**Kick-off: insertion thermal gas mass flowmeter**

Plants that run compressed air, nitrogen or natural gas want to know what each branch line uses. Dirt on the sensor spoils the reading, and they can't empty a line each time it needs cleaning. We will supply a meter on its own short length of pipe, ready to weld in. Plan for 3,000 a year, as a mid-priced instrument: cost matters, but after safety and a steady reading.

**Line**
- DN150 stainless pipe, 168.3 mm outside, butt-welded, PN 25; proof test at 1.5 times.
- The meter may take up 300 mm of line.
- Gas at -30 to 180 °C.
- 0.2 to 100 m/s, referred to 1 bar and 20 °C, within 3% of reading.

**Service**
- One fitter must be able to withdraw the sensor by hand with the line at 4 bar, then shut the line behind it.
- The sensor's depth and its direction to the flow must be visible from outside.
- Seals must be renewable.

**Room and handling**
- At most 800 mm from the underside to the top in use, and 1,000 mm with the sensor withdrawn.
- Nothing more than 120 mm to either side of the pipe's axis, before the field cable.
- At most 10 kg.
- It must stand upright by itself on a level bench for calibration.

**Reading and wiring**
- Local display of flow and total, which can be set to face any of four sides.
- 24 V DC, at most 15 W.
- 4-20 mA, pulse and RS-485 outputs.
- Two M20 x 1.5 cable entries, one closed on delivery.
- Settings are changed only at commissioning.

**Surroundings**
- Outdoors, IP65, -15 to 40 °C.
- Installed outside hazardous areas, so no flameproof approval is needed.

Processes and suppliers are open.

---

**What the line does to the probe**

A probe that slides through a seal is a piston. With an 18 mm stem, 25 bar pushes it out with 254 mm² x 2.5 MPa = 636 N. At 4 bar the push is 102 N, which one fitter can hold. Steady drag is small: 100 m/s on 96 mm of stem gives about 20 N in hot gas. Over 206 mm to the grip above the valve that is 4.1 N·m, or 11 MPa in the stem. Blow-out, heat and dirt therefore govern the layout.

**Decisions**

1. **Way in: a 3/4 inch full-bore ball valve on a welded base.**
   - The two sensor sheaths span 11 mm. A 1/2 inch valve, with a bore of about 15 mm, would take a 13 mm stem. That leaves 1 mm a side for both clearance and a guard.
   - A 1 inch valve would take a 22 mm stem, but blow-out rises to 950 N.
   - The 3/4 inch valve has a 20.5 mm bore. The widest thing to pass is the 19.6 mm stop ring.

2. **Sensing: two platinum elements side by side across the flow.**
   - A Pt1000 reads the gas. A Pt20 is held about 30 K hotter, and its power gives the mass flow. Constant heating power would be simpler, but the reading would wait for the sheath to warm or cool.
   - Each element sits in a 4 mm sheath of 316L with a 0.5 mm wall. Neither stands in the other's wake.
   - The 12 mm elements are centred at the height of the pipe's axis, 3.5 mm to each side of it. A slotted guard, 17 mm outside, protects them.

3. **Seal and grip kept apart.**
   - One ferrule could do both jobs, but it would leak once eased, just when the probe has to slide.
   - Two FKM O-rings in the seal body stay squeezed 18% whether the nut is tight or loose.
   - Above them a slit bronze collet wedges into a 15° cone. At 20 N·m the M27 nut pushes with 20 / (0.2 x 0.027) = 3.7 kN. With friction of 0.15 the radial force is 3.7 / tan 23.5° = 8.5 kN, and the grip 1.3 kN, twice blow-out.

4. **A stop against blow-out.**
   - A snap ring on the probe meets an 18.3 mm land in the seal body after 175 mm of travel. The tip is then 2.2 mm above the crown of the ball, so the valve can shut.
   - With the ring off, the seal slides off the tip and its O-rings can be changed. The guard is slimmer than the stem so that its window passes them untouched.

5. **A long, thin-walled stem keeps the head cool.**
   - The stem is 400 mm of 18 x 2 tube. Between nut and collar it conducts at most 16 W/mK x 100 mm² x 140 K / 171 mm = 1.3 W. A solid bar would carry two and a half times as much.
   - Marks every 10 mm show depth. They are 0.01 mm deep, so the O-rings ride over them. A clamped pointer shows direction and turns the probe.

6. **A second barrier below the head.**
   - If a sheath leaks, gas climbs the stem. Epoxy around the leads closes the neck adapter. Pressure pushes it with 113 mm² x 2.5 MPa = 283 N into a narrowing undercut.
   - Four screws join adapter and stem collar, so the head can be set in 90° steps.

7. **A head with two rooms.**
   - A single room would expose the electronics whenever the installer wires the meter. A 3 mm wall separates the rear terminals from the main board and display.
   - Two ribs carry the main board's heat into the housing through gap pads.
   - Both covers use M90 x 1.5 threads and O-rings squeezed 20%.

8. **Pipe and foot.**
   - The pipe is 170 x 5 tube, 240 mm long, with its ends turned to 168.3 mm over 20 mm. The 132 mm foot leaves 54 mm free at each end for the line welds. It is welded through two slots from below.

**Making 3,000 a year**

- **Housing and covers:** die-cast A380, powder-coated. Milling them from solid would turn most of the metal into chips. Casting asks for draft, slides for the side openings and 0.6 mm of stock on machined faces.
- **Seal body and nut:** turned from hexagon bar, which supplies the spanner flats; the body is duplex 1.4462, the nut 316.
- **Neck adapter:** turned from 304, then milled and drilled.
- **Base, bulkhead, guard, collar, sheaths, collet, clamp, pointer, window ring:** turned, then milled or drilled where needed.
- **Pipe and stem:** cut from tube, machined at the ends; the pipe is drilled for the probe.
- **Foot and nameplate:** laser-cut; the nameplate is also bent.
- **Faceplate, window gaskets, bung:** die-cut from sheet.
- **Window and circuit boards:** cut from glass sheet; etched and assembled on FR4.
- **Bought:** valve, O-rings, stop ring, elements, display, gland, plug, standoffs, spacers, grommet, washers, pins, pads and screws. The valve is ordered for 25 bar at 200 °C, its lever with a silicone grip.

**Order of assembly**

1. Weld foot and base to the pipe; screw on the valve with thread sealant.
2. Weld sheaths and guard to the bulkhead, cement in the wired elements, then weld on stem and collar.
3. From the tip, slide on the pointer clamp and set the pointer in line with the guard's window. Follow with nut, collet and seal body, then snap on the stop ring.
4. Lower the probe through the open valve and screw the seal body home.
5. Fit the adapter and bung, pour the epoxy, then screw on and lock the housing.
6. Fit the boards, display, faceplate, cable fittings and covers.
7. Pressure-test and calibrate.

**Check against the brief**

The retracting screw with its heat-proof grip and inward stop, the lever's lock and the bleed valve, named below, are not in the model yet. Release waits for them.

| Target | Verdict |
|---|---|
| DN150, 168.3 mm | Met: the ends are turned to 168.3 mm, as the plain tube would stand 0.85 mm proud all round; this leaves 5 - 0.85 = 4.15 mm of wall |
| 300 mm of line | Met: 240 mm |
| PN 25, proof 37.5 bar | To be tested. The plain pipe wall sees 3.75 x 160 / 10 = 60 MPa, and 3.75 x 160 / 8.3 = 72 MPa at the turned ends. The edge of the probe's hole sees up to three times the plain wall's 60, 180 MPa, against 205 for 304; at 25 bar and 180 °C it sees 120 against about 130 |
| Gas -30 to 180 °C | Hot end met for stem seals and valve, which are rated to 200 °C; the collet is to be tested at 180 °C. Cold end to be tested: the seals are good to -40 °C, but the valve has no cold rating yet |
| 0.2 to 100 m/s, 3% | To be tested |
| Withdrawal at 4 bar | Met on a cooled line: 102 N of gas push, then the valve shuts; missed on a hot one until the retracting screw gets a heat-proof grip. The lever's is silicone, as PVC could soften; both are to be tested at 180 °C |
| Depth and direction visible | Met: direction by the pointer, depth by 25 marks. The lowest would reach the nut after 180 mm, beyond the 175 mm of withdrawal; with 21 marks none would be left at the nut over the last 35 mm |
| Renewable seals | Met: the stem O-rings behind the shut valve; the valve itself only with the line empty |
| 800 and 1,000 mm high | Met: 716 and 891 mm |
| 120 mm to each side | Met as drawn: 101 mm at the shut lever, 108 mm at the gland with the head turned. The bleed valve's pipe must keep within 120 mm too |
| 10 kg | 8.5 kg as drawn, which leaves 1.5 kg for the retracting screw, lever lock and bleed valve; to be weighed with them |
| Stands by itself | Met: the pipe, 4.7 kg, sits low over the foot. To tip the meter, the other 3.8 kg would have to sit 8.5 x 66 / 3.8 = 148 mm off the axis, and none of it reaches past 108 mm |
| Display faces four sides | Met: four collar screws, 90° apart; its showing of flow and total is to be tested |
| 15 W | To be tested; estimate 10 W |
| Outputs | Wired to the terminals; circuits to be tested |
| Two M20 entries | Met: one gland, one plug |
| IP65, -15 to 40 °C | To be tested; head O-rings are squeezed 20 to 25% |
| Cost | Not costed; to be done before release |

**Weak spots**

- The collet spreads the seal body's mouth. At 30 N·m the hoop stress would average 180 MPa, and the thin rim taken alone would see about 300. The nut is therefore tightened to 20 N·m, which brings the average to 120 and the rim to 300 x 20 / 30 = 200. Annealed 316, with 205, would leave no margin, so the body is duplex 1.4462, which costs more but has 450 MPa cold and about 320 at 180 °C. Tightening needs a test. It must include 180 °C, where duplex grows less than the stem and is stretched further.
- Nothing stops the lever being closed on a lowered probe, and inward travel ends only at the far pipe wall. The lever still needs a lock that frees it only with the probe withdrawn, and the retracting screw an inward stop.
- Nothing stops the nut being eased at 25 bar. The stop ring must then catch the probe with up to 636 N x 0.175 m = 111 J behind it; whether ring and groove can take that is to be worked out, then tested. A retracting screw, always fitted, must hold the probe at any pressure and move it only as it is turned; its room under the head has to be worked out, and it adds cost.
- There is no bleed. Gas trapped above the shut ball escapes as the seal body is unscrewed. The body needs a bleed valve below its O-rings, piped clear of the fitter, to empty this space first and show that the ball holds. The body's wall is only (32 - 20.5) / 2 = 5.75 mm thick there, so the valve's thread, its place clear of the lever and the run of its pipe have to be worked out.
- The keys lie behind the front cover, so changing a setting opens the seal. That suits the brief, which has settings changed only at commissioning.
- The head stands on a slender stem; its behaviour on a shaking line is to be tested. Eddies, shed about 0.2 x 155 / 0.018 = 1,700 times a second at full flow in gas at 180 °C and 1 bar, and more slowly below, may meet the probe's natural frequency, which is to be worked out before release.

design.py (build123d, millimetres) builds the pieces and their assembly, and ends with product, the parts list, where each made piece names the folder of its shop programs. Its other words: bodies: what moves as one, the first standing still; joins: how the copies of a body hold; joints: a tree, each at 0 in the pose drawn; after: joints that move first; holds_by: the pair that keeps a setting, or hand, or load; stops: copies that meet at the end of a range; order: each copy with the way it comes from, and how far; show: about six seconds of the product at work; comes_out: pulls right out; along: threaded on before the wire is fixed; in_place: wound, tied or threaded where it sits; yearly: how many are made in a year; spec: the ratings, loads, sizes and flows of such a product; harnesses: wires and cables with their ends, holds and runs, cut to length. Part 1 of 2:

FILE: design.py
"""Insertion thermal gas mass flowmeter with its ball valve, on a length of DN150 pipe."""
from collections import namedtuple
from math import copysign, cos, radians, sin, sqrt, tan

from build123d import *


Thread = namedtuple("Thread", "d pitch relief angle", defaults=[60])  # relief: width of the groove at its end
R34 = Thread(26.44, 1.814, 3, 55)  # ISO 7-1: taper R3/4 studs, wedged into Rp3/4 ports at 70 N m with PTFE thread sealant
TAPER, GAUGE_L, MADE_UP, PORT_DEPTH = 1 / 16, 9.5, 12.5, 14.5  # a stud goes in this far by hand, by spanner, and at most
M20, M27, M90 = Thread(20, 1.5, 3), Thread(27, 1.5, 3), Thread(90, 1.5, 4)
EDGE = 0.5  # usual chamfer
UP, DOWN = (Align.CENTER, Align.CENTER, Align.MIN), (Align.CENTER, Align.CENTER, Align.MAX)

# Pipe and foot
FOOT_D, FOOT_T = 132, 3
WELD_SLOT_L, WELD_SLOT_W, WELD_SLOT_X = 40, 20, 32  # the foot is welded on through two slots, from below
PIPE_D, PIPE_L = 170, 240  # the nearest tube to 168.3 in stock
LINE_D, TURNED_L = 168.3, 20  # its ends are turned down, to butt-weld into a DN150 line
PIPE_WALL = 5
PIPE_Z = FOOT_T + PIPE_D / 2
BORE, PIPE_HOLE = 20.5, 22  # the probe's way through base, valve and seal body, and into the pipe

# Ball valve, a bought unit: z from the ball's centre, x along the spindle
BALL_Z = 229
VALVE_TOP, VALVE_SPLIT, VALVE_BOTTOM = 31, -19, -32
BODY_D, BAND_D, BAND_TOP, BAND_BOTTOM = 39, 42, -10, -22
END_AF, END_D, END_Z = 32, 34, 18  # octagon ends
BOSS_D, BOSS_X, LUG_W, PACKING_NUT_AF, PACKING_NUT_X = 17.5, 28, 3, 14, (29.5, 32.5)
BALL_D, BALL_BORE, VALVE_PLAY = 32, 21, 0.06  # the bore lets the probe through with the ball 3 degrees off
SPINDLE_D, SPINDLE_END = 8, 45.5
LEVER_T, LEVER_W, LEVER_L, LEVER_X, LEVER_R = 3, 16, 99, 33, 3
CRANK_Z, CRANK, CRANK_ANGLE = 12, 18, 45
TAB_W, TAB_Z, TAB_X, TAB_L, HUB_W = 13, -14, 23.5, 5.5, 24
GRIP_WALL, GRIP_SLANT = 1.8, 8

# Probe seal: z from the seal body's lower end
SEAL_Z = BALL_Z + VALVE_TOP - MADE_UP
SEAL_AF, SEAL_HEX, SEAL_L = 32, (15, 69), 84
LAND_D, STOP_Z, CONE_D, CONE_ANGLE = 18.3, 50, 22.4, 15
STEM_RING, STEM_RING_Z, GLAND_D, GLAND_W = (18, 2.5), (58.5, 65), 22.1, 3.3  # two O-rings, squeezed 18% whether the nut is tight or eased
COLLET_D, TAKE_UP = 23, 2  # the nut can go this much further down
NUT_L, NUT_LID = 19, 7
NUT_Z = SEAL_Z + SEAL_L + TAKE_UP + NUT_LID - NUT_L

# Probe
STEM_D, STEM_WALL, STEM_L = 18, 2, 400
TIP_L, TIP_Z = 54, 72
GUARD_D, GUARD_L, GUARD_BORE, WINDOW_W, WINDOW_L, WINDOW_Z = 17, 40, 14.5, 12, 30, 19  # slim, so that its window passes the O-rings untouched
STOP_WIRE, STOP_GAP, STOP_GROOVE_R, STOP_RING_Z = 1.6, 3.5, 0.9, 9.5  # DIN 7993 A18, against blow-out; with it off, the whole seal slides off the tip
SHEATH_D, SHEATH_BORE, SHEATH_L, SHEATH_R, SHEATH_Y, SOCKET, SPIGOT = 4, 3, 31, 1.5, 3.5, 3, 4
RTD_D, RTD_L = 2.8, 12
TICKS, TICK_PITCH, TICK_Z, TICK_W, TICK_ARC, TICK_DEPTH = 25, 10, 34.5, 0.5, 40, 0.01  # depth scale, laser-engraved so lightly that the O-rings ride over it
STEM_Z = TIP_Z + TIP_L
SHEATH_Z = TIP_Z + GUARD_L - SPIGOT + SOCKET - SHEATH_L
RTD_Z = SHEATH_Z + SHEATH_D / 2
STROKE_OUT = SEAL_Z + STOP_Z - (TIP_Z + GUARD_L + STOP_RING_Z + STOP_WIRE / 2)
STROKE_IN = TIP_Z - PIPE_Z + sqrt((PIPE_D / 2 - PIPE_WALL) ** 2 - (GUARD_D / 2 - EDGE) ** 2)

# Pointer, stem collar and neck adapter
CLAMP_D, CLAMP_BORE, CLAMP_H, CLAMP_Z, SLIT, CLAMP_TAP = 40, 18.1, 12, 499, 1.5, 8.6
SAW_D, SAW_X = 100, 33  # the slit runs on past the bore and leaves a hinge of 3
EYE_D, EYE_T, EYE_X, EYE_HOLE, NOTCH_X, NOTCH_Y = 12, 7.5, 14, 4.3, 7.5, -10
POINTER_D, POINTER_L, POINTER_RISE, EYE_FLAT = 8, 88, 3, 7
KNURLS, KNURL_Z, KNURL_PITCH, KNURL_DEPTH, KNURL_ROOT = 23, 52, 1.5, 0.5, 0.2  # ring knurl on the round end, by which the probe is turned
TAIL_D, TAIL_L = 6, 15  # the pointer's tail sits in a hole of the clamp, so that it can't fold about its screw
COLLAR_Z, CONE_L, PLUG_D, PLUG_L = 512, 10, 26, 30
PLUG_STEP, PLUG_SEAL_D, PLUG_RING_Z, PLUG_RING = 16, 24, 24, (20, 2.5)  # stepped, so that the O-ring passes the screw holes free
ADAPTER_Z = COLLAR_Z + CONE_L
SLEEVE_D, SCREW_Z, SCREW_R, SCREW_FLAT, ADAPTER_AF, ADAPTER_HEX = 35, 11.5, 17, 9, 41, (32, 54)
PILOT_D, PILOT_L, NECK_THREAD, LEAD_HOLE = 22, 45, 15, 8
POT_D, POT_L, POT_KEY_D, POT_KEY, BUNG_T = 12, 15, 13, (1, 3, 7), 3  # line pressure wedges the potting into a conical undercut
NECK_RING, NECK_RING_Z = (19, 2), ADAPTER_HEX[1] + 40.5  # above the lock screw's hole
ADAPTER_L = ADAPTER_HEX[1] + PILOT_L

# Housing: from the point where the stem's axis meets the covers' axis
NECK_L, NECK_D, NECK_ROOT_D = 88, 36, 32.5
HEAD_Z = ADAPTER_Z + ADAPTER_HEX[1] + NECK_L
FRONT_Y, REAR_Y, RIM_D, RIM_T, RIM_ROOT, BARREL_D, ROOM_D, SPIGOT_L = -26, 50, 100, 2, 6, 89, 81, 16
WALL_Y, WALL_T, FLOOR_D, GROMMET_D, GROMMET_Z = 12, 3, 79, 12, 28  # dividing wall
POSTS, POST_D, POST_Y = [(side * x, z) for x, z in ((31.5, 8), (27, -18.5)) for side in (-1, 1)], 6.5, (-17, 42)
SINK_X, SINK_Z, SINK_W, SINK_GAP, SINK_PAD = 17, -5, 6, 1.2, (6, 19, 1.5)  # two ribs take the main board's heat through gap pads
ENTRY_RING, ENTRY_NECK, ENTRY_SEAT = (17.5, 2), 17.7, 20.9  # O-ring in the DIN 76 undercut of an M20 stud, squeezed 20%
ENTRY_X, ENTRY_Y, ENTRY_Z, ENTRY_D, ENTRY_ROOT_D, ENTRY_THREAD = 57, 28, 35, 29, 30.6, 12
PAD_X, PAD_W, PAD_BOTTOM, PAD_RIM = 56.5, 26, -17, 4.5
EARTH_X, EARTH_Z, EARTH_D = -50, -37, 9
LOCK_Y, LOCK_Z, LOCK_D = -20, -57, 11
DRAFT, STOCK, BEVEL = 1.5, 0.6, 1.2  # of the die castings, whose hidden corners are bevelled in place of rounded
PLATE_T, PLATE_H, PLATE_Z, PLATE_LEG, PLATE_W = 0.5, 31, 3, 7, PAD_W + 2
RIVET_Y, RIVET_HOLE, RIVET_DEPTH, POST_TAP, EARTH_TAP = (PAD_W - PAD_RIM) / 2, 2.3, 6, 7.5, 10

# Covers: z from the mouth
COVER_D, FRONT_L, REAR_L, SHOULDER_R, SKIRT = 104, 44, 30, 9, 4
RIBS, RIB_W, RIB_H = 48, 4, 2
SIGHT_D, SIGHT_Z, DISH_D, BAR_SLOT, BAR_ANGLE = 58, 38, 80, 11, -15
BAR_RIM, BAR_RIM_D = 4, (76, 68)  # slotted rim on the rear cover
COVER_RING, RING_SEAT_D, RING_SEAT_L, COVER_BORE, REAR_FLOOR = (86, 3), 90.8, 5, 88.4, 26.5
GLASS_D, GLASS_T, GLASS_SEAT, PANE_GASKET_T, PANE_GAP, RING_BORE, RING_T = 87, 10, 35.5, 1.5, 1.2, 77, 6
GLASS_Z = GLASS_SEAT - PANE_GAP - GLASS_T
FRONT_THREAD, REAR_THREAD, PIN_D, PIN_HOLES = 25, 19, 3, [(-41.3, 0), (41.3, 0)]

# Boards and display
BOARD_D, BOARD_T, BOARD_HOLE, STANDOFF, SPACER = 75, 1.6, 3.2, 20, 5
MAIN_FLAT, TERMINAL_FLAT = 28, 22  # wires pass these edges
VIEW, LCD, FACE_T = (42, 26), (48, 32, 4.8), 1
KEYS, KEY_HOLE = [(31.5 * sin(radians(a)), -31.5 * cos(radians(a))) for a in (-20, 0, 20)], 4  # pressed with the front cover off
DISPLAY_Y = POST_Y[0] - BOARD_T - STANDOFF
FACE_Y = DISPLAY_Y - BOARD_T - SPACER
LINK_NETS, DISPLAY_NETS, SENSOR_NETS = "+24V GND IOUT A B PULSE", "+3V3 GND SDA SCL RES KEY1 KEY2 KEY3", "REF SENSE GND HEAT"  # pin by pin


def stud(thread, tip, shoulder, root=None):
    """Outline (diameter, z) of a male thread from its chamfered tip to its relief groove."""
    root, way = root or round(thread.d - 1.5 * thread.pitch, 1), copysign(1, shoulder - tip)
    end = shoulder - way * thread.relief
    return [(thread.d - 1.4 * thread.pitch, tip), (thread.d, tip + way * 0.7 * thread.pitch), (thread.d, end), (root, end), (root, shoulder)]


def taper_stud(length):
    """Outline of an R3/4 thread from its chamfered tip at z = 0."""
    tip_d, lead = R34.d - GAUGE_L * TAPER, 1.2
    return [(tip_d - 2 * lead, 0), (tip_d + lead * TAPER, copysign(lead, length)), (tip_d + abs(length) * TAPER, length)]


def port(thread, mouth, floor):
    """Outline of a female thread from its mouth to its relief groove."""
    end = floor - copysign(thread.relief, floor - mouth)
    return [(thread.d, mouth), (thread.d, end), (thread.d + 0.4, end), (thread.d + 0.4, floor)]


def section(outside, inside=None):
    """Half section between two outlines that run the same way; a third number rounds that corner."""
    points = outside + (inside or [(0, outside[0][1]), (0, outside[-1][1])])[::-1]
    with BuildSketch(Plane.XZ) as sketch:
        with BuildLine():
            Polyline(*dict.fromkeys((p[0] / 2, p[1]) for p in points), close=True)
        make_face()
        for d, z, radius in (p for p in points if len(p) == 3):
            fillet(sketch.vertices().sort_by_distance((d / 2, z))[0], radius)
    return sketch.sketch


def hexagon(across, low, high):
    """Hexagon bar, two flats facing y."""
    with BuildPart() as bar:
        with BuildSketch(Plane.XY.offset(low)):
            RegularPolygon(across / 2, 6, major_radius=False)
        extrude(amount=high - low)
    return bar.part


def corners(across, low, high):
    """Outline that chamfers both ends of a hexagon at 30 degrees."""
    return [(across - 1, low), (across + 7, low + 2.3), (across + 7, high - 2.3), (across - 1, high)]


def make_ring(outside, bore, length):
    with BuildPart() as ring:
        Cylinder(outside / 2, length, align=UP)
        Hole(bore / 2)
    return ring.part


# ---------------------------------------------------------------- pipe
def make_foot():
    with BuildPart() as foot:
        with BuildSketch():
            Circle(FOOT_D / 2)
            with Locations((-WELD_SLOT_X, 0), (WELD_SLOT_X, 0)):
                SlotOverall(WELD_SLOT_L, WELD_SLOT_W, mode=Mode.SUBTRACT)
        extrude(amount=FOOT_T)
    return foot.part


def make_pipe():
    with BuildPart() as pipe:
        with BuildSketch(Plane.YZ):
            Circle(PIPE_D / 2)
            Circle(PIPE_D / 2 - PIPE_WALL, mode=Mode.SUBTRACT)
        extrude(amount=PIPE_L / 2, both=True)
        for side in (-1, 1):
            with BuildSketch(Plane.YZ.offset(side * (PIPE_L / 2 - TURNED_L))):
                Circle(PIPE_D)
                Circle(LINE_D / 2, mode=Mode.SUBTRACT)
            extrude(amount=side * TURNED_L, mode=Mode.SUBTRACT)
        ends = pipe.edges().group_by(Axis.X)
        chamfer(ends[0] + ends[-1], EDGE)
        Cylinder(PIPE_HOLE / 2, PIPE_D, align=UP, mode=Mode.SUBTRACT)
    return pipe.part


BASE_Z, BASE_L, BASE_THREAD = BALL_Z + VALVE_BOTTOM + MADE_UP, 40, taper_stud(-PORT_DEPTH - R34.pitch)
SADDLE_Z = PIPE_Z - BASE_Z
BASE_OUT = BASE_THREAD + [(BASE_THREAD[-1][0], -BASE_L)]
BASE_MOUTH = [(PIPE_HOLE + 1, -BASE_L), (BORE, 5 - BASE_L)]  # leads the stop ring in


def make_weld_base():
    with BuildPart() as base:
        revolve(section(BASE_OUT, [(BORE, 0)] + BASE_MOUTH[::-1]))
        with Locations((0, 0, SADDLE_Z)):
            Cylinder(PIPE_D / 2, PIPE_L, rotation=(0, 90, 0), mode=Mode.SUBTRACT)
    return base.part


# ---------------------------------------------------------------- ball valve
def make_valve_body():  # its seats and packing aren't drawn apart
    """The fixed part: investment-cast body, end connector and packing nut."""
    connector = [(END_D - 3, VALVE_BOTTOM), (END_D, VALVE_BOTTOM + 1), (END_D, BAND_BOTTOM), (BAND_D - 2, BAND_BOTTOM), (BAND_D, BAND_BOTTOM + 1)]
    seam = [(BAND_D, VALVE_SPLIT - EDGE), (BAND_D - 2 * EDGE, VALVE_SPLIT), (BAND_D, VALVE_SPLIT + EDGE)]
    shell = [(BAND_D, BAND_TOP - 1, 3), (BODY_D, BAND_TOP + 1, 3), (BODY_D, END_Z - 2.5, 3), (END_D, END_Z), (END_D, VALVE_TOP - 1), (END_D - 3, VALVE_TOP)]
    lug = (TAB_W + LUG_W) / 2
    with BuildPart() as body:
        revolve(section(connector + seam + shell))
        for shoulder, end in ((END_Z, VALVE_TOP), (BAND_BOTTOM, VALVE_BOTTOM)):
            with BuildSketch(Plane.XY.offset(shoulder)):
                Circle(BAND_D)
                RegularPolygon(END_AF / 2, 8, major_radius=False, rotation=22.5, mode=Mode.SUBTRACT)
            extrude(amount=end - shoulder, mode=Mode.SUBTRACT)
        revolve(Rot(Z=-110) * section([(BODY_D - 1, -7), (BODY_D + 1.6, -5), (BODY_D + 1.6, 9), (BODY_D - 1, 11)]), revolution_arc=40)  # marking pad
        with BuildSketch(Plane.YZ):  # spindle boss, with the stops for open and shut
            Circle(BOSS_D / 2)
            for place, angle in (((lug, TAB_Z / 2), 90), ((TAB_Z / 2, lug), 0)):
                with Locations(place):
                    RectangleRounded(LEVER_T - TAB_Z, LUG_W, 1, rotation=angle)
        extrude(amount=BOSS_X)
        Cylinder(PACKING_NUT_AF / 2 - 1, PACKING_NUT_X[0], rotation=(0, 90, 0), align=UP)
        add(Rot(Y=90) * hexagon(PACKING_NUT_AF, *PACKING_NUT_X))
        Sphere((BALL_D + VALVE_PLAY) / 2, rotation=(0, 0, 90), mode=Mode.SUBTRACT)
        Cylinder((SPINDLE_D + VALVE_PLAY) / 2, LEVER_X, rotation=(0, 90, 0), align=UP, mode=Mode.SUBTRACT)
        Hole(BORE / 2)
        with Locations((0, 0, VALVE_TOP), (0, 0, VALVE_BOTTOM)):
            Hole(R34.d / 2, PORT_DEPTH)
    return body.part


LEVER_MID = LEVER_X + LEVER_T / 2
KNEE = (LEVER_MID + CRANK, CRANK_Z + CRANK / tan(radians(CRANK_ANGLE)))
LEVER_PATH = [(TAB_X, TAB_Z), (LEVER_MID, TAB_Z), (LEVER_MID, CRANK_Z), KNEE, (KNEE[0], LEVER_L)]
LEVER_HUB, LEVER_END_R = [(HUB_W / 2, 0), (LEVER_W / 2, 8)], 5


def strip(path, thickness, radius):
    """Side view of a bent strip, about its middle line."""
    with BuildSketch(Plane.XZ) as side:
        with BuildLine():
            FilletPolyline(*path, radius=radius)
        trace(line_width=thickness)
    return side.sketch


def lock_nut():
    """ISO 7040 M8."""
    with BuildPart() as nut:
        revolve(section([(12.6, 0), (15.1, 0.8), (15.1, 6), (12.2, 6.8), (10.4, 9.2)]))
        add(hexagon(13, 0, 10), mode=Mode.INTERSECT)
    return nut.part


def make_lever():
    """The moving part: lever, lock nut, spindle and ball."""
    edge = [(HUB_W / 2, TAB_Z - LEVER_T), *LEVER_HUB, (LEVER_W / 2, LEVER_L)]
    with BuildPart() as lever:
        extrude(strip(LEVER_PATH, LEVER_T, LEVER_R + LEVER_T / 2), LEVER_W, both=True)
        with BuildSketch(Plane.YZ) as plan:
            Polygon(*edge, *((-y, z) for y, z in edge[::-1]), align=None)
            fillet(plan.vertices().group_by(Axis.Y)[-1], LEVER_END_R)
        extrude(amount=2 * KNEE[0], mode=Mode.INTERSECT)
        with Locations(Plane.YZ.offset(TAB_X)), Locations((-TAB_W, TAB_Z), (TAB_W, TAB_Z)):  # narrowed where it meets the stops
            Box(TAB_W, 2 * LEVER_T, 2 * TAB_L, mode=Mode.SUBTRACT)
        add(Pos(LEVER_X + LEVER_T) * Rot(Y=90) * lock_nut())
        Cylinder(SPINDLE_D / 2, SPINDLE_END, rotation=(0, 90, 0), align=UP)
        Sphere(BALL_D / 2, rotation=(0, 0, 90))
        Hole(BALL_BORE / 2)
    return lever.part


GRIP_START = (KNEE[0] - GRIP_SLANT * sin(radians(CRANK_ANGLE)), KNEE[1] - GRIP_SLANT * cos(radians(CRANK_ANGLE)))


def make_grip():
    with BuildPart() as grip:
        extrude(strip([GRIP_START, KNEE, (KNEE[0], LEVER_L + GRIP_WALL)], LEVER_T + 2 * GRIP_WALL, 5), LEVER_W / 2 + GRIP_WALL, both=True, taper=1)
        sides = grip.edges().group_by(Axis.Y)
        fillet(sides[0] + sides[-1], 1.5)
        with BuildSketch(Plane.YZ):
            RectangleRounded(LEVER_W + 2 * GRIP_WALL + 0.2, 2 * (LEVER_L + GRIP_WALL), LEVER_END_R + GRIP_WALL)
        extrude(amount=2 * KNEE[0], mode=Mode.INTERSECT)
        add(make_lever(), mode=Mode.SUBTRACT)
    return grip.part


# ---------------------------------------------------------------- probe seal
def cone_depth(d):
    return (CONE_D - d) / 2 / tan(radians(CONE_ANGLE))


SEAL_THREAD = SEAL_HEX[0] - 2
SEAL_LOW = taper_stud(SEAL_THREAD) + [(24.2, z) for z in (SEAL_THREAD, SEAL_HEX[0])] + corners(SEAL_AF, *SEAL_HEX)[:2]
SEAL_HIGH = stud(M27, SEAL_L, SEAL_HEX[1]) + corners(SEAL_AF, *SEAL_HEX)[:1:-1]
SEAL_CONE = [(CONE_D, SEAL_L), (LAND_D, SEAL_L - cone_depth(LAND_D)), (LAND_D, STOP_Z)]
SEAL_MOUTH = [(BORE + 1, 0), (BORE, 1.5)]


def make_seal_body():
    with BuildPart() as body:
        revolve(section(SEAL_HIGH + SEAL_LOW[::-1], SEAL_CONE + [(BORE, STOP_Z)] + SEAL_MOUTH[::-1]))
        add(hexagon(SEAL_AF, 0, SEAL_L), mode=Mode.INTERSECT)
        with Locations(*((0, 0, z) for z in STEM_RING_Z)):
            Cylinder(GLAND_D / 2, GLAND_W, mode=Mode.SUBTRACT)
    return body.part


COLLET_OUT = [(d, -cone_depth(d)) for d in (STEM_D + 1.5, COLLET_D)] + [(COLLET_D, TAKE_UP)]


def make_collet():
    """Wedges into the seal body, metal on metal, and so can't turn with the nut. At 20 N m it grips with 1.3 kN, against 640 N of gas."""
    with BuildPart() as collet:
        revolve(section(COLLET_OUT))
        Hole(STEM_D / 2)
        Box(CONE_D, SLIT, CONE_D, align=(Align.MIN, Align.CENTER, Align.CENTER), mode=Mode.SUBTRACT)
    return collet.part


NUT_HOLE, NUT_FLOOR = STEM_D + 1, NUT_L - NUT_LID
NUT_IN = port(M27, 0, NUT_FLOOR) + [(NUT_HOLE, NUT_FLOOR)]


def make_compression_nut():
    with BuildPart() as nut:
        revolve(section(corners(SEAL_AF, 0, NUT_L), NUT_IN + [(NUT_HOLE, NUT_L)]))
        add(hexagon(SEAL_AF, 0, NUT_L), mode=Mode.INTERSECT)
    return nut.part


# Plain rings: outside, bore, length
WINDOW_GASKET = (GLASS_D + 1, RING_BORE, PANE_GASKET_T)
BUNG = (POT_D + 0.3, 1.5, BUNG_T)  # closes on the four leads and dams the potting


def make_bung():
    return make_ring(*BUNG)


def make_window_gasket():
    return make_ring(*WINDOW_GASKET)


POT_OUT = [(POT_D, 0), *zip((POT_D, POT_KEY_D, POT_D), POT_KEY), (POT_D, POT_L)]


def make_potting():
    with BuildPart() as potting:
        revolve(section(POT_OUT))
        Hole(1)  # it bonds to each lead's etched insulation, and has one bore for all four
    return potting.part


# ---------------------------------------------------------------- probe
GUARD_NOSE = [(GUARD_D - 2 * EDGE, 0), (GUARD_D, 2)]  # leads the probe into the ball


def make_guard():
    with BuildPart() as guard:
        revolve(section(GUARD_NOSE + [(GUARD_D, GUARD_L)]))
        Hole(GUARD_BORE / 2)
        with BuildSketch(Plane.YZ):
            with Locations((0, WINDOW_Z)):
                SlotOverall(WINDOW_L, WINDOW_W, rotation=90)
        extrude(amount=GUARD_D, both=True, mode=Mode.SUBTRACT)
    return guard.part


BULKHEAD_L, SPIGOT_D, FUNNEL_D = TIP_L - GUARD_L, GUARD_BORE - 0.1, 4.5  # guard and stem are both bored for its spigots
BULKHEAD_LOW = [(SPIGOT_D - 1, -SPIGOT), (SPIGOT_D, EDGE - SPIGOT), (SPIGOT_D, 0), (GUARD_D, 0), (STEM_D, 2)]
BULKHEAD_HIGH = [(SPIGOT_D - 1, BULKHEAD_L + SPIGOT), (SPIGOT_D, BULKHEAD_L + SPIGOT - EDGE), (SPIGOT_D, BULKHEAD_L), (STEM_D, BULKHEAD_L)]
STEM_SOCKET = [(GUARD_BORE, 0), (GUARD_BORE, SPIGOT + EDGE), (STEM_D - 2 * STEM_WALL, SPIGOT + 1)]


def make_bulkhead():
    with BuildPart() as bulkhead:
        revolve(section(BULKHEAD_LOW + BULKHEAD_HIGH[::-1]))
        with Locations((0, 0, STOP_RING_Z)):
            Torus((STEM_D - STOP_WIRE) / 2 + STOP_GROOVE_R, STOP_GROOVE_R, mode=Mode.SUBTRACT)
        with Locations((0, SHEATH_Y), (0, -SHEATH_Y)):
            with Locations((0, 0, BULKHEAD_L + SPIGOT)):
                CounterSinkHole(SHEATH_BORE / 2, FUNNEL_D / 2, counter_sink_angle=90)
            with Locations((0, 0, -SPIGOT)):
                Cylinder((SHEATH_D + 0.05) / 2, SOCKET, align=UP, mode=Mode.SUBTRACT)
    return bulkhead.part


def make_sheath():
    with BuildPart() as sheath:
        revolve(section([(0, 0), (SHEATH_D, 0, SHEATH_R), (SHEATH_D, SHEATH_L)], [(0, SHEATH_D / 2), (SHEATH_BORE, SHEATH_D / 2), (SHEATH_BORE, SHEATH_L)]))
    return sheath.part


def make_stem():
    tick = Rot(Z=90 - TICK_ARC / 2) * section(*([(d, -TICK_W / 2), (d, TICK_W / 2)] for d in (STEM_D + 1, STEM_D - 2 * TICK_DEPTH)))
    with BuildPart() as stem:
        revolve(section([(STEM_D, 0), (STEM_D, STEM_L)], STEM_SOCKET + [(STEM_D - 2 * STEM_WALL, STEM_L)]))
        revolve([Pos(Z=TICK_Z + k * TICK_PITCH) * tick.face() for k in range(TICKS)], revolution_arc=TICK_ARC, mode=Mode.SUBTRACT)
    return stem.part


EYE = Pos(EYE_X, NOTCH_Y - EYE_T / 2, CLAMP_H / 2)
POINTER_AT = Plane(EYE * Rot(Y=90 - POINTER_RISE))


def make_pointer_clamp():
    with BuildPart() as clamp:
        with BuildSketch():
            Circle(CLAMP_D / 2)
            Circle(CLAMP_BORE / 2, mode=Mode.SUBTRACT)
            with Locations((NOTCH_X, NOTCH_Y)):
                Rectangle(CLAMP_D, CLAMP_D, align=(Align.MIN, Align.MAX), mode=Mode.SUBTRACT)
        extrude(amount=CLAMP_H)
        with Locations(Plane.XZ), Locations((SAW_X, CLAMP_H / 2)):
            Cylinder(SAW_D / 2, SLIT, mode=Mode.SUBTRACT)
        with Locations(Plane.XZ), Locations((EYE_X, CLAMP_H / 2)):
            Cylinder(EYE_HOLE / 2, CLAMP_D, align=UP, mode=Mode.SUBTRACT)
            Cylinder(2, CLAMP_TAP, align=DOWN, mode=Mode.SUBTRACT)  # M4 in the far jaw
        with Locations(POINTER_AT):
            Cylinder(TAIL_D / 2, TAIL_L + 1, align=DOWN, mode=Mode.SUBTRACT)
    return clamp.part


TAIL_FIT = TAIL_D - 0.1
TAIL_TIP = [(TAIL_FIT - 2 * EDGE, -TAIL_L), (TAIL_FIT, EDGE - TAIL_L)]
POINTER_TIP = [(POINTER_D - 2 * EDGE, POINTER_L), (POINTER_D, POINTER_L - EDGE)]
KNURL_VEE = [(POINTER_D, 0), *((POINTER_D - 2 * KNURL_DEPTH, KNURL_DEPTH + z) for z in (0, KNURL_ROOT)), (POINTER_D, 2 * KNURL_DEPTH + KNURL_ROOT)]
KNURL = [(d, KNURL_Z + k * KNURL_PITCH + z) for k in range(KNURLS) for d, z in KNURL_VEE]


def make_pointer():
    with BuildPart() as pointer:
        Sphere(EYE_D / 2)
        revolve(section(TAIL_TIP + [(TAIL_FIT, 0), (POINTER_D, 0)] + KNURL + POINTER_TIP[::-1]))
        with BuildSketch(Plane.XY.offset(EYE_FLAT)):
            Circle(EYE_D)
            Rectangle(3 * EYE_D, EYE_T, mode=Mode.SUBTRACT)
        extrude(amount=-2 * EYE_D, mode=Mode.SUBTRACT)
        with Locations(Plane.XZ):
            Hole(EYE_HOLE / 2)
    return pointer.part


PLUG_FIT, PLUG_SEAL_FIT, RING_GROOVE = PLUG_D - 0.1, PLUG_SEAL_D - 0.2, (PLUG_RING_Z + 1.7, PLUG_RING_Z - 1.7)
COLLAR_CONE = [(23, -CONE_L), (29, 0)]
COLLAR_PLUG = [(PLUG_SEAL_FIT - 1, PLUG_L), (PLUG_SEAL_FIT, PLUG_L - 1.5), (PLUG_SEAL_FIT, RING_GROOVE[0]), *((PLUG_RING[0], z) for z in RING_GROOVE),
               (PLUG_SEAL_FIT, RING_GROOVE[1]), (PLUG_SEAL_FIT, PLUG_STEP + 1), (PLUG_FIT, PLUG_STEP), (PLUG_FIT, 0)]
STEM_END, COLLAR_BORE, COLLAR_TAP = STEM_Z + STEM_L - ADAPTER_Z, 5, 7.1
COLLAR_SOCKET = [(STEM_D + 0.2, -CONE_L), (STEM_D + 0.2, STEM_END), (COLLAR_BORE, STEM_END)]


def make_stem_collar():
    with BuildPart() as collar:
        revolve(section(COLLAR_CONE + COLLAR_PLUG[::-1], COLLAR_SOCKET + [(COLLAR_BORE, PLUG_L)]))
        with Locations((0, 0, SCREW_Z)), PolarLocations(PLUG_D / 2, 4), Locations(Plane.YZ):
            Hole(2, COLLAR_TAP)  # M4, blind so that no rain gets past the O-ring
    return collar.part


ADAPTER_LOW = [(SLEEVE_D - 2, 0), (SLEEVE_D, 1), (SLEEVE_D, ADAPTER_HEX[0])] + corners(ADAPTER_AF, *ADAPTER_HEX)[:2]
PILOT_FIT, NECK_GROOVE = PILOT_D - 0.1, (NECK_RING_Z + 1.4, NECK_RING_Z - 1.4)
ADAPTER_HIGH = [(PILOT_FIT - 1, ADAPTER_L), (PILOT_FIT, ADAPTER_L - EDGE), (PILOT_FIT, NECK_GROOVE[0]), *((NECK_RING[0], z) for z in NECK_GROOVE),
                (PILOT_FIT, NECK_GROOVE[1]), (PILOT_FIT, ADAPTER_HEX[1] + NECK_THREAD),
                *stud(M27, ADAPTER_HEX[1] + NECK_THREAD, ADAPTER_HEX[1]), *corners(ADAPTER_AF, *ADAPTER_HEX)[:1:-1]]
ADAPTER_SOCKET = [(PLUG_D + 1.2, 0), (PLUG_D, 1.5), (PLUG_D, PLUG_STEP + EDGE), (PLUG_SEAL_D, PLUG_STEP + 3.5), (PLUG_SEAL_D, PLUG_L + 1), (LEAD_HOLE, PLUG_L + 1)]
POT_Z = ADAPTER_L - POT_L


def make_neck_adapter():
    cup = [(LEAD_HOLE, POT_Z - BUNG_T), (POT_D, POT_Z - BUNG_T), *((d, POT_Z + z) for d, z in POT_OUT[1:])]
    with BuildPart() as adapter:
        revolve(section(ADAPTER_LOW + ADAPTER_HIGH[::-1], ADAPTER_SOCKET + cup))
        add(hexagon(ADAPTER_AF, 0, ADAPTER_L), rotation=(0, 0, 30), mode=Mode.INTERSECT)
        with Locations((0, 0, SCREW_Z)), PolarLocations(SCREW_R, 4), Locations(Plane.YZ):
            Box(SCREW_FLAT, SCREW_FLAT, 2, align=UP, mode=Mode.SUBTRACT)
            Hole(2.25, 6)
    return adapter.part


# ---------------------------------------------------------------- housing
ALONG_Y = Rot(-90, 0, 0)
ENDS = ((FRONT_Y, -1), (REAR_Y, 1))  # each cover's shoulder, and the way out
ENTRIES = [Plane((0, ENTRY_Y, ENTRY_Z), z_dir=(side, 0, 0)) for side in (-1, 1)]
ENTRY_BOSS = [(ENTRY_ROOT_D, 0), (ENTRY_D, ENTRY_X + STOCK - BEVEL), (ENTRY_D - 2 * BEVEL, ENTRY_X + STOCK)]
ENTRY_CORE = [(15.4, 0), (18, ENTRY_X + STOCK)]
NECK_SEAT = M27.d + 0.2
NECK_TAP, ENTRY_TAP, RUN_OUT = NECK_THREAD + 2.5, ENTRY_THREAD + 2.5, 3  # tapped depths, and the core hole beyond
NECK_CORE = [(24.6, -NECK_L - STOCK), (23.8, NECK_TAP - NECK_L), (21, NECK_TAP + 2 - NECK_L), (19.4, 8 - ROOM_D / 2)]
NECK_STEP, LEAD_IN_D = 34, 23.5  # the O-ring passes the lock screw's hole free, then enters at 30 degrees
NECK_BORE = [(M27.d - M27.pitch, 0), (M27.d - M27.pitch, NECK_STEP), (LEAD_IN_D, NECK_STEP), (PILOT_D, NECK_STEP + 1.3), (PILOT_D, PILOT_L + 1)]


def housing_rooms():
    """Both chambers, with the board posts and cooling ribs standing in them."""
    with BuildPart() as rooms:
        for (y, way), floor, top in zip(ENDS, (WALL_Y, WALL_Y + WALL_T), POST_Y):
            mouth = y + way * (SPIGOT_L + STOCK)
            wall = [(ROOM_D + 2 * BEVEL, mouth), (ROOM_D, mouth - way * BEVEL), (FLOOR_D, floor + way * BEVEL), (FLOOR_D - 2 * BEVEL, floor)]
            revolve(ALONG_Y * section(wall), Axis.Y)
            for x, z in POSTS:
                with BuildSketch(Plane((x, top, z), x_dir=(x, 0, z), z_dir=(0, way, 0))):
                    with Locations((5, 0)):
                        SlotCenterToCenter(10, POST_D)
                extrude(amount=-abs(top - floor), taper=-1, mode=Mode.SUBTRACT)
        with BuildSketch(Plane.XZ.offset(-POST_Y[0] - SINK_GAP)):
            with Locations(*((x, SINK_Z - ROOM_D / 4) for x in (-SINK_X, SINK_X))):
                SlotOverall(ROOM_D / 2, SINK_W, rotation=90)
        extrude(amount=POST_Y[0] + SINK_GAP - WALL_Y, taper=-1, mode=Mode.SUBTRACT)
    return rooms.part


def housing_outside():
    barrel = [[(M90.d + 2 * STOCK, y + way * (SPIGOT_L + STOCK)), (M90.d + 2, y + way * STOCK), (RIM_D, y + way * STOCK),
               (RIM_D, y - way * RIM_T), (BARREL_D, y - way * RIM_ROOT)] for y, way in ENDS]
    with BuildPart() as housing:
        for side in (-1, 1):  # side pads, cored down to the barrel
            face = Plane((side * PAD_X, ENTRY_Y, 0), x_dir=(0, side, 0), z_dir=(side, 0, 0))
            with BuildSketch(face):
                with Locations((0, (ENTRY_Z + PAD_BOTTOM) / 2)):
                    RectangleRounded(PAD_W, ENTRY_Z - PAD_BOTTOM, 3)
            extrude(amount=-35, taper=-DRAFT)
            with BuildSketch(face):
                with Locations((0, (ENTRY_Z + PAD_BOTTOM) / 2)):
                    RectangleRounded(PAD_W - 2 * PAD_RIM, ENTRY_Z - PAD_BOTTOM - 2 * PAD_RIM, 2)
            extrude(amount=-25, taper=DRAFT, mode=Mode.SUBTRACT)
        revolve(ALONG_Y * section(barrel[0] + barrel[1][::-1]), Axis.Y)
        for entry in ENTRIES:
            revolve(entry * section(ENTRY_BOSS), Axis(entry.origin, entry.z_dir))
        revolve(section([(NECK_D, -NECK_L - STOCK), (NECK_ROOT_D, -ROOM_D / 2)]))
        revolve(Pos(Z=LOCK_Z) * ALONG_Y * section([(LOCK_D, 0), (LOCK_D, LOCK_Y - 0.2), (2, LOCK_Y - STOCK)]), Axis((0, 0, LOCK_Z), (0, 1, 0)))
        with BuildSketch(Plane.YZ.offset(EARTH_X - STOCK)):
            with Locations((ENTRY_Y, EARTH_Z)):
                Circle(EARTH_D / 2)
        extrude(amount=38, taper=-1)
        with BuildSketch(Plane.YZ.offset(EARTH_X + 4)):  # web from the earth boss to the pad
            with Locations((ENTRY_Y, (EARTH_Z + PAD_BOTTOM) / 2)):
                Rectangle(3, PAD_BOTTOM - EARTH_Z)
        extrude(amount=25, taper=-DRAFT)
    return housing.part


def housing_casting():
    with BuildPart() as casting:
        add(housing_outside())
        add(housing_rooms(), mode=Mode.SUBTRACT)
        revolve(section(NECK_CORE), mode=Mode.SUBTRACT)
        for entry in ENTRIES:
            revolve(entry * section(ENTRY_CORE), Axis(entry.origin, entry.z_dir), mode=Mode.SUBTRACT)
    return casting.part


def housing_spigot(y, way):
    return stud(M90, y + way * SPIGOT_L, y, COVER_RING[0]) + [(RIM_D - 2 * EDGE, y), (RIM_D + 2 * EDGE, y - way * 2 * EDGE)]


def make_housing():
    neck = Plane.XY.offset(-NECK_L).reverse()
    with BuildPart() as housing:
        add(housing_casting())
        for y, way in ENDS:
            tip, past = y + way * SPIGOT_L, y + way * (SPIGOT_L + 1)
            revolve(ALONG_Y * section([(0, tip), *housing_spigot(y, way), (RIM_D + 2 * EDGE, past), (0, past)]), Axis.Y, mode=Mode.SUBTRACT)
        for face, thread, depth, seat in ((neck, M27, NECK_TAP, NECK_SEAT), *((entry.offset(ENTRY_X), M20, ENTRY_TAP, ENTRY_SEAT) for entry in ENTRIES)):
            with Locations(face):  # faced, counterbored, chamfered and tapped
                Cylinder(NECK_D / 2 + 1, 1, align=UP, mode=Mode.SUBTRACT)
                CounterBoreHole(thread.d / 2, seat / 2, thread.relief, depth)
                CounterSinkHole((thread.d - thread.pitch) / 2, seat / 2 + EDGE, depth + RUN_OUT, 60)
        revolve(Pos(Z=-NECK_L) * section(NECK_BORE), mode=Mode.SUBTRACT)
        with Locations(Plane((0, LOCK_Y, LOCK_Z), z_dir=(0, -1, 0))):
            Cylinder(LOCK_D / 2 + EDGE, 1, align=UP, mode=Mode.SUBTRACT)
            Cylinder(2, -LOCK_Y, align=DOWN, mode=Mode.SUBTRACT)  # M4
        with Locations(Plane((EARTH_X, ENTRY_Y, EARTH_Z), z_dir=(-1, 0, 0))):
            Cylinder(EARTH_D / 2 + EDGE, 1, align=UP, mode=Mode.SUBTRACT)  # spot-faced, and kept free of paint
            Hole(2, EARTH_TAP)  # M4
        with Locations(*(Plane((x, y, z), z_dir=(0, y, 0)) for x, z in POSTS for y in POST_Y)):
            Hole(1.5, POST_TAP)  # M3
        with Locations(Pos(0, WALL_Y, GROMMET_Z) * ALONG_Y):
            Hole(GROMMET_D / 2, 2 * WALL_T)
        with Locations(*(Plane((PAD_X, ENTRY_Y + y, PLATE_Z), z_dir=(1, 0, 0)) for y in (-RIVET_Y, RIVET_Y))):
            Hole(1, RIVET_DEPTH)
    return housing.part


def make_nameplate():
    x, y = PLATE_T / 2, (PLATE_W - PLATE_T) / 2
    with BuildPart() as plate:
        extrude(strip([(-y, -PLATE_LEG), (-y, x), (y, x), (y, -PLATE_LEG)], PLATE_T, 1.5 * PLATE_T), PLATE_H / 2, both=True)
        with Locations((-RIVET_Y, 0), (RIVET_Y, 0)):
            Hole(RIVET_HOLE / 2)
    return plate.part


# ---------------------------------------------------------------- covers
def cover_casting(length, floor):
    top_d, core_d, floor_d = COVER_D - 1.5, COVER_D - 2 * RIB_H, COVER_BORE - 3 * STOCK
    with BuildPart() as ribs:
        with BuildSketch(Plane.YZ.offset(DISH_D / 2)):
            Trapezoid(RIB_W, length, 90 - 1, align=(Align.CENTER, Align.MIN))
        extrude(amount=COVER_D)
        revolve(Rot(Z=90) * section([(COVER_D - 0.2, 0), (top_d, length - 0.3, SHOULDER_R), (0, length - 0.3)]), mode=Mode.INTERSECT)
    with BuildPart() as cover:
        revolve(section([(COVER_D + 0.2, -STOCK), (COVER_D - 0.1, SKIRT), (core_d, SKIRT + 1), (top_d - 2 * RIB_H, length, SHOULDER_R), (0, length)]))
        with PolarLocations(0, RIBS, 180 / RIBS):
            add(ribs.part)
        revolve(section([(COVER_BORE - STOCK, -STOCK), (floor_d, floor - BEVEL), (floor_d - 2 * BEVEL, floor)]), mode=Mode.SUBTRACT)
    return cover.part


def bar_slot(floor):
    """Takes a bar across a cover, to undo it."""
    with BuildPart() as slot:
        with BuildSketch(Plane.XY.offset(floor + EDGE)):
            Rectangle(2 * COVER_D, BAR_SLOT)
        extrude(amount=FRONT_L - SIGHT_Z, taper=-3)
    return slot.part


def front_cover_casting():
    with BuildPart() as cover:
        add(cover_casting(FRONT_L, GLASS_SEAT - STOCK))
        revolve(section([(SIGHT_D - 0.4, GLASS_SEAT - 1), (SIGHT_D, SIGHT_Z), (DISH_D, FRONT_L)]), mode=Mode.SUBTRACT)
        add(bar_slot(SIGHT_Z), mode=Mode.SUBTRACT)
    return cover.part


def rear_cover_casting():
    flank = [(2 * BEVEL, 0), (0, BEVEL), (-EDGE, BAR_RIM - EDGE), (-3 * EDGE, BAR_RIM)]
    rim = [[(d + way * wider, REAR_L + z) for wider, z in flank] for d, way in zip(BAR_RIM_D, (1, -1))]
    with BuildPart() as cover:
        add(cover_casting(REAR_L, REAR_FLOOR))
        revolve(section(*rim))
        add(bar_slot(REAR_L), mode=Mode.SUBTRACT)
    return cover.part


def cover_bore(thread, floor):
    return [(RING_SEAT_D + 1, 0), (RING_SEAT_D, 0.8), (RING_SEAT_D, RING_SEAT_L), (M90.d, RING_SEAT_L), (M90.d, thread), (COVER_BORE, thread), (COVER_BORE, floor)]


COVER_SKIRT = [(COVER_D - 2, 0), (COVER_D - 1, EDGE), (COVER_D - 1, SKIRT - 1), (COVER_D + 2, SKIRT - 1)]
FRONT_BORE, REAR_BORE = cover_bore(FRONT_THREAD, GLASS_SEAT) + [(SIGHT_D - 1, GLASS_SEAT)], cover_bore(REAR_THREAD, REAR_THREAD + 4)


def make_front_cover():
    with BuildPart() as cover:
        add(front_cover_casting())
        revolve(section(COVER_SKIRT + [(COVER_D + 2, FRONT_L + 1)]), mode=Mode.INTERSECT)
        revolve(section(FRONT_BORE), mode=Mode.SUBTRACT)
    return cover.part


def make_rear_cover():
    with BuildPart() as cover:
        add(rear_cover_casting())
        revolve(section(COVER_SKIRT + [(COVER_D + 2, FRONT_L + 1)]), mode=Mode.INTERSECT)
        revolve(section(REAR_BORE), mode=Mode.SUBTRACT)
    return cover.part


def make_window():
    with BuildPart() as glass:
        Cylinder(GLASS_D / 2, GLASS_T, align=UP)
    return glass.part


RING_OUT = stud(M90, RING_T, 0)[:2] + [(M90.d, 0)]


def make_window_ring():
    with BuildPart() as ring:
        revolve(section(RING_OUT))
        Hole(RING_BORE / 2)
        with Locations(*PIN_HOLES):  # for a pin spanner
            Cylinder(PIN_D / 2, PIN_D, align=UP, mode=Mode.SUBTRACT)
    return ring.part


# ---------------------------------------------------------------- boards
def round_board(top=BOARD_D, bottom=BOARD_D, thickness=BOARD_T):
    with BuildPart() as board:
        with BuildSketch():
            Circle(BOARD_D / 2)
            with Locations((0, (top - bottom) / 2)):
                Rectangle(2 * BOARD_D, top + bottom, mode=Mode.INTERSECT)
        extrude(amount=thickness)
        with Locations(*POSTS):
            Hole(BOARD_HOLE / 2)
    return board.part


def make_main_board():
    return round_board(MAIN_FLAT, MAIN_FLAT)


def make_display_board():
    return round_board(MAIN_FLAT)


def make_terminal_board():
    return round_board(TERMINAL_FLAT)


def make_faceplate():
    with BuildPart() as plate:
        add(round_board(thickness=FACE_T))
        Box(*VIEW, 3 * FACE_T, mode=Mode.SUBTRACT)
        with Locations(*KEYS):
            Hole(KEY_HOLE / 2)
    return plate.part


# ---------------------------------------------------------------- bought parts
def make_screw(d, length, head_d, head_h, key=None):
    """A socket cap screw if it takes a key, else a pan head with a cross recess."""
    with BuildPart() as screw:
        revolve(section([(0.77 * d, -length), (d, 0.12 * d - length), (d, 0), (head_d, 0), (head_d, head_h, 0.1 * d if key else 0.4 * d), (0, head_h)]))
        if key:
            add(hexagon(key, 0.45 * head_h, head_h), mode=Mode.SUBTRACT)
        else:
            with Locations((0, 0, head_h)), PolarLocations(0, 2, 0, 180):
                Box(d, 0.22 * d, head_h, mode=Mode.SUBTRACT)
    return screw.part


def make_o_ring(bore, cord):
    with BuildPart() as ring:
        Torus((bore + cord) / 2, cord / 2)
    return ring.part


def make_stop_ring():
    with BuildPart() as ring:
        Torus(STEM_D / 2, STOP_WIRE / 2)
        Box(STEM_D, STOP_GAP, STEM_D, align=(Align.MIN, Align.CENTER, Align.CENTER), mode=Mode.SUBTRACT)
    return ring.part


def make_thermal_pad():
    with BuildPart() as pad:
        Box(*SINK_PAD)
    return pad.part


def make_blanking_plug(head=8):
    with BuildPart() as plug:
        revolve(section(stud(M20, -ENTRY_THREAD, 0, ENTRY_NECK) + corners(24, 0, head)))
        add(hexagon(24, -ENTRY_THREAD, head), mode=Mode.INTERSECT)
    return plug.part


def make_cable_gland():
    with BuildPart() as gland:
        add(make_blanking_plug(14))
        revolve(section([(23.5, 14), (23.5, 45), (28, 45, 1), (28, 51, 1), (0, 51)]))
        revolve(section([(18, 51), (14, 47), (14, 16)]), mode=Mode.SUBTRACT)
        revolve(section([(13, 13), (13, -ENTRY_THREAD)]), mode=Mode.SUBTRACT)  # its seal stays shut until a cable is fitted
    return gland.part


def make_standoff():
    with BuildPart() as standoff:
        add(hexagon(5.5, 0, STANDOFF), rotation=(0, 0, 30))
        Cylinder(1.5, 6, align=DOWN)
        with Locations((0, 0, STANDOFF)):
            Hole(1.5, 6)
    return standoff.part


def make_grommet():
    with BuildPart() as grommet:
        revolve(section([(16, 2, 0.8), (16, 0, 0.8), (GROMMET_D, 0), (GROMMET_D, -WALL_T), (16, -WALL_T, 0.8), (16, -WALL_T - 2, 0.8)]))
        Hole(1.5)  # closes on the link's six wires, with a bead of silicone between them
    return grommet.part


def make_rivet():
    with BuildPart() as rivet:
        revolve(section([(2, -5), (2, 0), (3.5, 0), (3.5, 1.2, 1), (0, 1.2)]))
    return rivet.part


def make_rtd():
    with BuildPart() as element:
        Cylinder(RTD_D / 2, RTD_L, align=UP)
    return element.part


def make_lcd():
    with BuildPart() as lcd:
        Box(*LCD, align=UP)
    return lcd.part


def front(y, x=0, z=0):
    """A place in the head, facing the reader."""
    return Plane((x, y, HEAD_Z + z), x_dir=(1, 0, 0), z_dir=(0, -1, 0)).location


def rear(y, x=0, z=0):
    return Plane((x, y, HEAD_Z + z), x_dir=(-1, 0, 0), z_dir=(0, 1, 0)).location


def flank(x, z, y=ENTRY_Y):
    return Plane((x, y, HEAD_Z + z), x_dir=(0, 1, 0), z_dir=(x, 0, 0)).location

if __name__ == "__main__":
    valve = Pos(Z=BALL_Z)
    cover = front(FRONT_Y) * Rot(Z=BAR_ANGLE)
    clamp = Pos(Z=CLAMP_Z)
    stem_ring, sheath, rtd, pane_gasket, thermal_pad = make_o_ring(*STEM_RING), make_sheath(), make_rtd(), make_window_gasket(), make_thermal_pad()
    cover_ring, entry_ring, standoff, spacer, rivet = make_o_ring(*COVER_RING), make_o_ring(*ENTRY_RING), make_standoff(), make_ring(6, 3.2, SPACER), make_rivet()
    collar_screw, face_screw, board_screw = make_screw(4, 10, 8, 3.1), make_screw(3, 12, 5.6, 2.4), make_screw(3, 8, 5.6, 2.4)
    assembly = Compound(children=[
        Pos() * make_foot(),  # Foot-1
        Pos(Z=PIPE_Z) * make_pipe(),  # Pipe-1
        Pos(Z=BASE_Z) * make_weld_base(),  # Weld base-1
        valve * make_valve_body(),  # Valve body-1
        valve * make_lever(),  # Lever-1
        valve * make_grip(),  # Grip-1
        Pos(Z=SEAL_Z) * Rot(Z=26) * make_seal_body(),  # Seal body-1
        *[Pos(Z=SEAL_Z + z) * stem_ring for z in STEM_RING_Z],  # Stem O-ring
        Pos(Z=SEAL_Z + SEAL_L) * make_collet(),  # Collet-1
        Pos(Z=NUT_Z) * Rot(Z=38) * make_compression_nut(),  # Compression nut-1
        Pos(Z=TIP_Z) * make_guard(),  # Guard-1
        Pos(Z=TIP_Z + GUARD_L) * make_bulkhead(),  # Bulkhead-1
        Pos(Z=TIP_Z + GUARD_L + STOP_RING_Z) * make_stop_ring(),  # Stop ring-1
        *[Pos(0, y, SHEATH_Z) * sheath for y in (-SHEATH_Y, SHEATH_Y)],  # Sheath
        Pos(0, -SHEATH_Y, RTD_Z) * rtd,  # Heated RTD-1
        Pos(0, SHEATH_Y, RTD_Z) * rtd,  # Reference RTD-1
        Pos(Z=STEM_Z) * make_stem(),  # Stem-1
        clamp * make_pointer_clamp(),  # Pointer clamp-1
        clamp * POINTER_AT.location * make_pointer(),  # Pointer-1
        clamp * EYE * Rot(X=90) * Pos(Z=EYE_T / 2) * make_screw(4, 25, 7, 4, 3),  # Clamp screw-1
        Pos(Z=ADAPTER_Z) * make_stem_collar(),  # Stem collar-1
        Pos(Z=ADAPTER_Z + PLUG_RING_Z) * make_o_ring(*PLUG_RING),  # Collar O-ring-1
        Pos(Z=ADAPTER_Z) * make_neck_adapter(),  # Neck adapter-1
        *[Rot(Z=a) * Pos(SCREW_R, 0, ADAPTER_Z + SCREW_Z) * Rot(Y=90) * collar_screw for a in range(0, 360, 90)],  # Collar screw
        Pos(Z=ADAPTER_Z + POT_Z - BUNG_T) * make_bung(),  # Bung-1
        Pos(Z=ADAPTER_Z + POT_Z) * make_potting(),  # Potting-1
        Pos(Z=ADAPTER_Z + NECK_RING_Z) * make_o_ring(*NECK_RING),  # Neck O-ring-1
        Pos(Z=HEAD_Z) * make_housing(),  # Housing-1
        front(0.1 - PILOT_D / 2 - 10, 0, LOCK_Z) * make_screw(4, 10, 7, 4, 3),  # Lock screw-1
        flank(-ENTRY_X, ENTRY_Z) * Rot(Z=15) * make_cable_gland(),  # Cable gland-1
        flank(ENTRY_X, ENTRY_Z) * make_blanking_plug(),  # Blanking plug-1
        *[flank(side * (ENTRY_X - M20.relief / 2), ENTRY_Z) * entry_ring for side in (-1, 1)],  # Entry O-ring
        flank(EARTH_X, EARTH_Z) * make_ring(9, 4.3, 0.8),  # Earth washer-1
        flank(EARTH_X - 0.8, EARTH_Z) * make_ring(7.6, 4.1, 0.9),  # Spring washer-1
        flank(EARTH_X - 1.7, EARTH_Z) * collar_screw,  # Earth screw-1
        flank(PAD_X, PLATE_Z) * make_nameplate(),  # Nameplate-1
        *[flank(PAD_X + PLATE_T, PLATE_Z, ENTRY_Y + y) * rivet for y in (-RIVET_Y, RIVET_Y)],  # Drive rivet
        front(WALL_Y, 0, GROMMET_Z) * make_grommet(),  # Grommet-1
        rear(POST_Y[1]) * make_terminal_board(),  # Terminal board-1
        *[rear(POST_Y[1] + BOARD_T, *post) * board_screw for post in POSTS],  # Board screw
        *[front(POST_Y[0] + SINK_GAP / 2, x, SINK_Z - (SINK_W + SINK_PAD[1]) / 2) * thermal_pad for x in (-SINK_X, SINK_X)],  # Thermal pad
        front(POST_Y[0]) * make_main_board(),  # Main board-1
        *[front(POST_Y[0] - BOARD_T, *post) * standoff for post in POSTS],  # Standoff
        front(DISPLAY_Y) * make_display_board(),  # Display board-1
        front(DISPLAY_Y - BOARD_T) * make_lcd(),  # LCD-1
        *[front(DISPLAY_Y - BOARD_T, *post) * spacer for post in POSTS],  # Spacer
        front(FACE_Y) * make_faceplate(),  # Faceplate-1
        *[front(FACE_Y - FACE_T, *post) * face_screw for post in POSTS],  # Faceplate screw
        *[place * Pos(Z=M90.relief / 2) * cover_ring for place in (front(FRONT_Y), rear(REAR_Y))],  # Cover O-ring
        cover * make_front_cover(),  # Front cover-1
        cover * Pos(Z=GLASS_Z) * make_window(),  # Window-1
        *[cover * Pos(Z=z - (PANE_GAP + PANE_GASKET_T) / 2) * pane_gasket for z in (GLASS_SEAT, GLASS_Z)],  # Window gasket
        cover * Pos(Z=GLASS_Z - PANE_GAP - RING_T) * make_window_ring(),  # Window ring-1
        rear(REAR_Y) * make_rear_cover(),  # Rear cover-1
    ])


def copies(name, count):
    return [f"{name}-{k + 1}" for k in range(count)]


def first(*names):
    return [f"{name}-1" for name in names]


def put(what, way=None, travel=30):
    return {"put": [what] if isinstance(what, str) else what, **({"from": way, "travel": travel} if way else {})}


def threaded(thread, male, start, end):
    start, end = ([0, 0, p] if isinstance(p, (int, float)) else p for p in (start, end))
    return {"male": male, "d": thread.d, "pitch": thread.pitch, "from": start, "to": end}


def jumper(nets, size, amps):
    """Pin-to-pin wires between the ends a and b; the first two carry the supply."""
    colours = "red black blue yellow green white orange brown".split()
    return [[net, f"a.{pin}", f"b.{pin}", f"{size} {colour}", amps if pin < 3 else 0.04] for pin, (net, colour) in enumerate(zip(nets.split(), colours), 1)]


def in_head(*points):
    return [[x, y, HEAD_Z + z] for x, y, z in points]


ABOVE, BELOW, LEFT, RIGHT, AHEAD, BEHIND = [0, 0, 1], [0, 0, -1], [-1, 0, 0], [1, 0, 0], [0, -1, 0], [0, 1, 0]
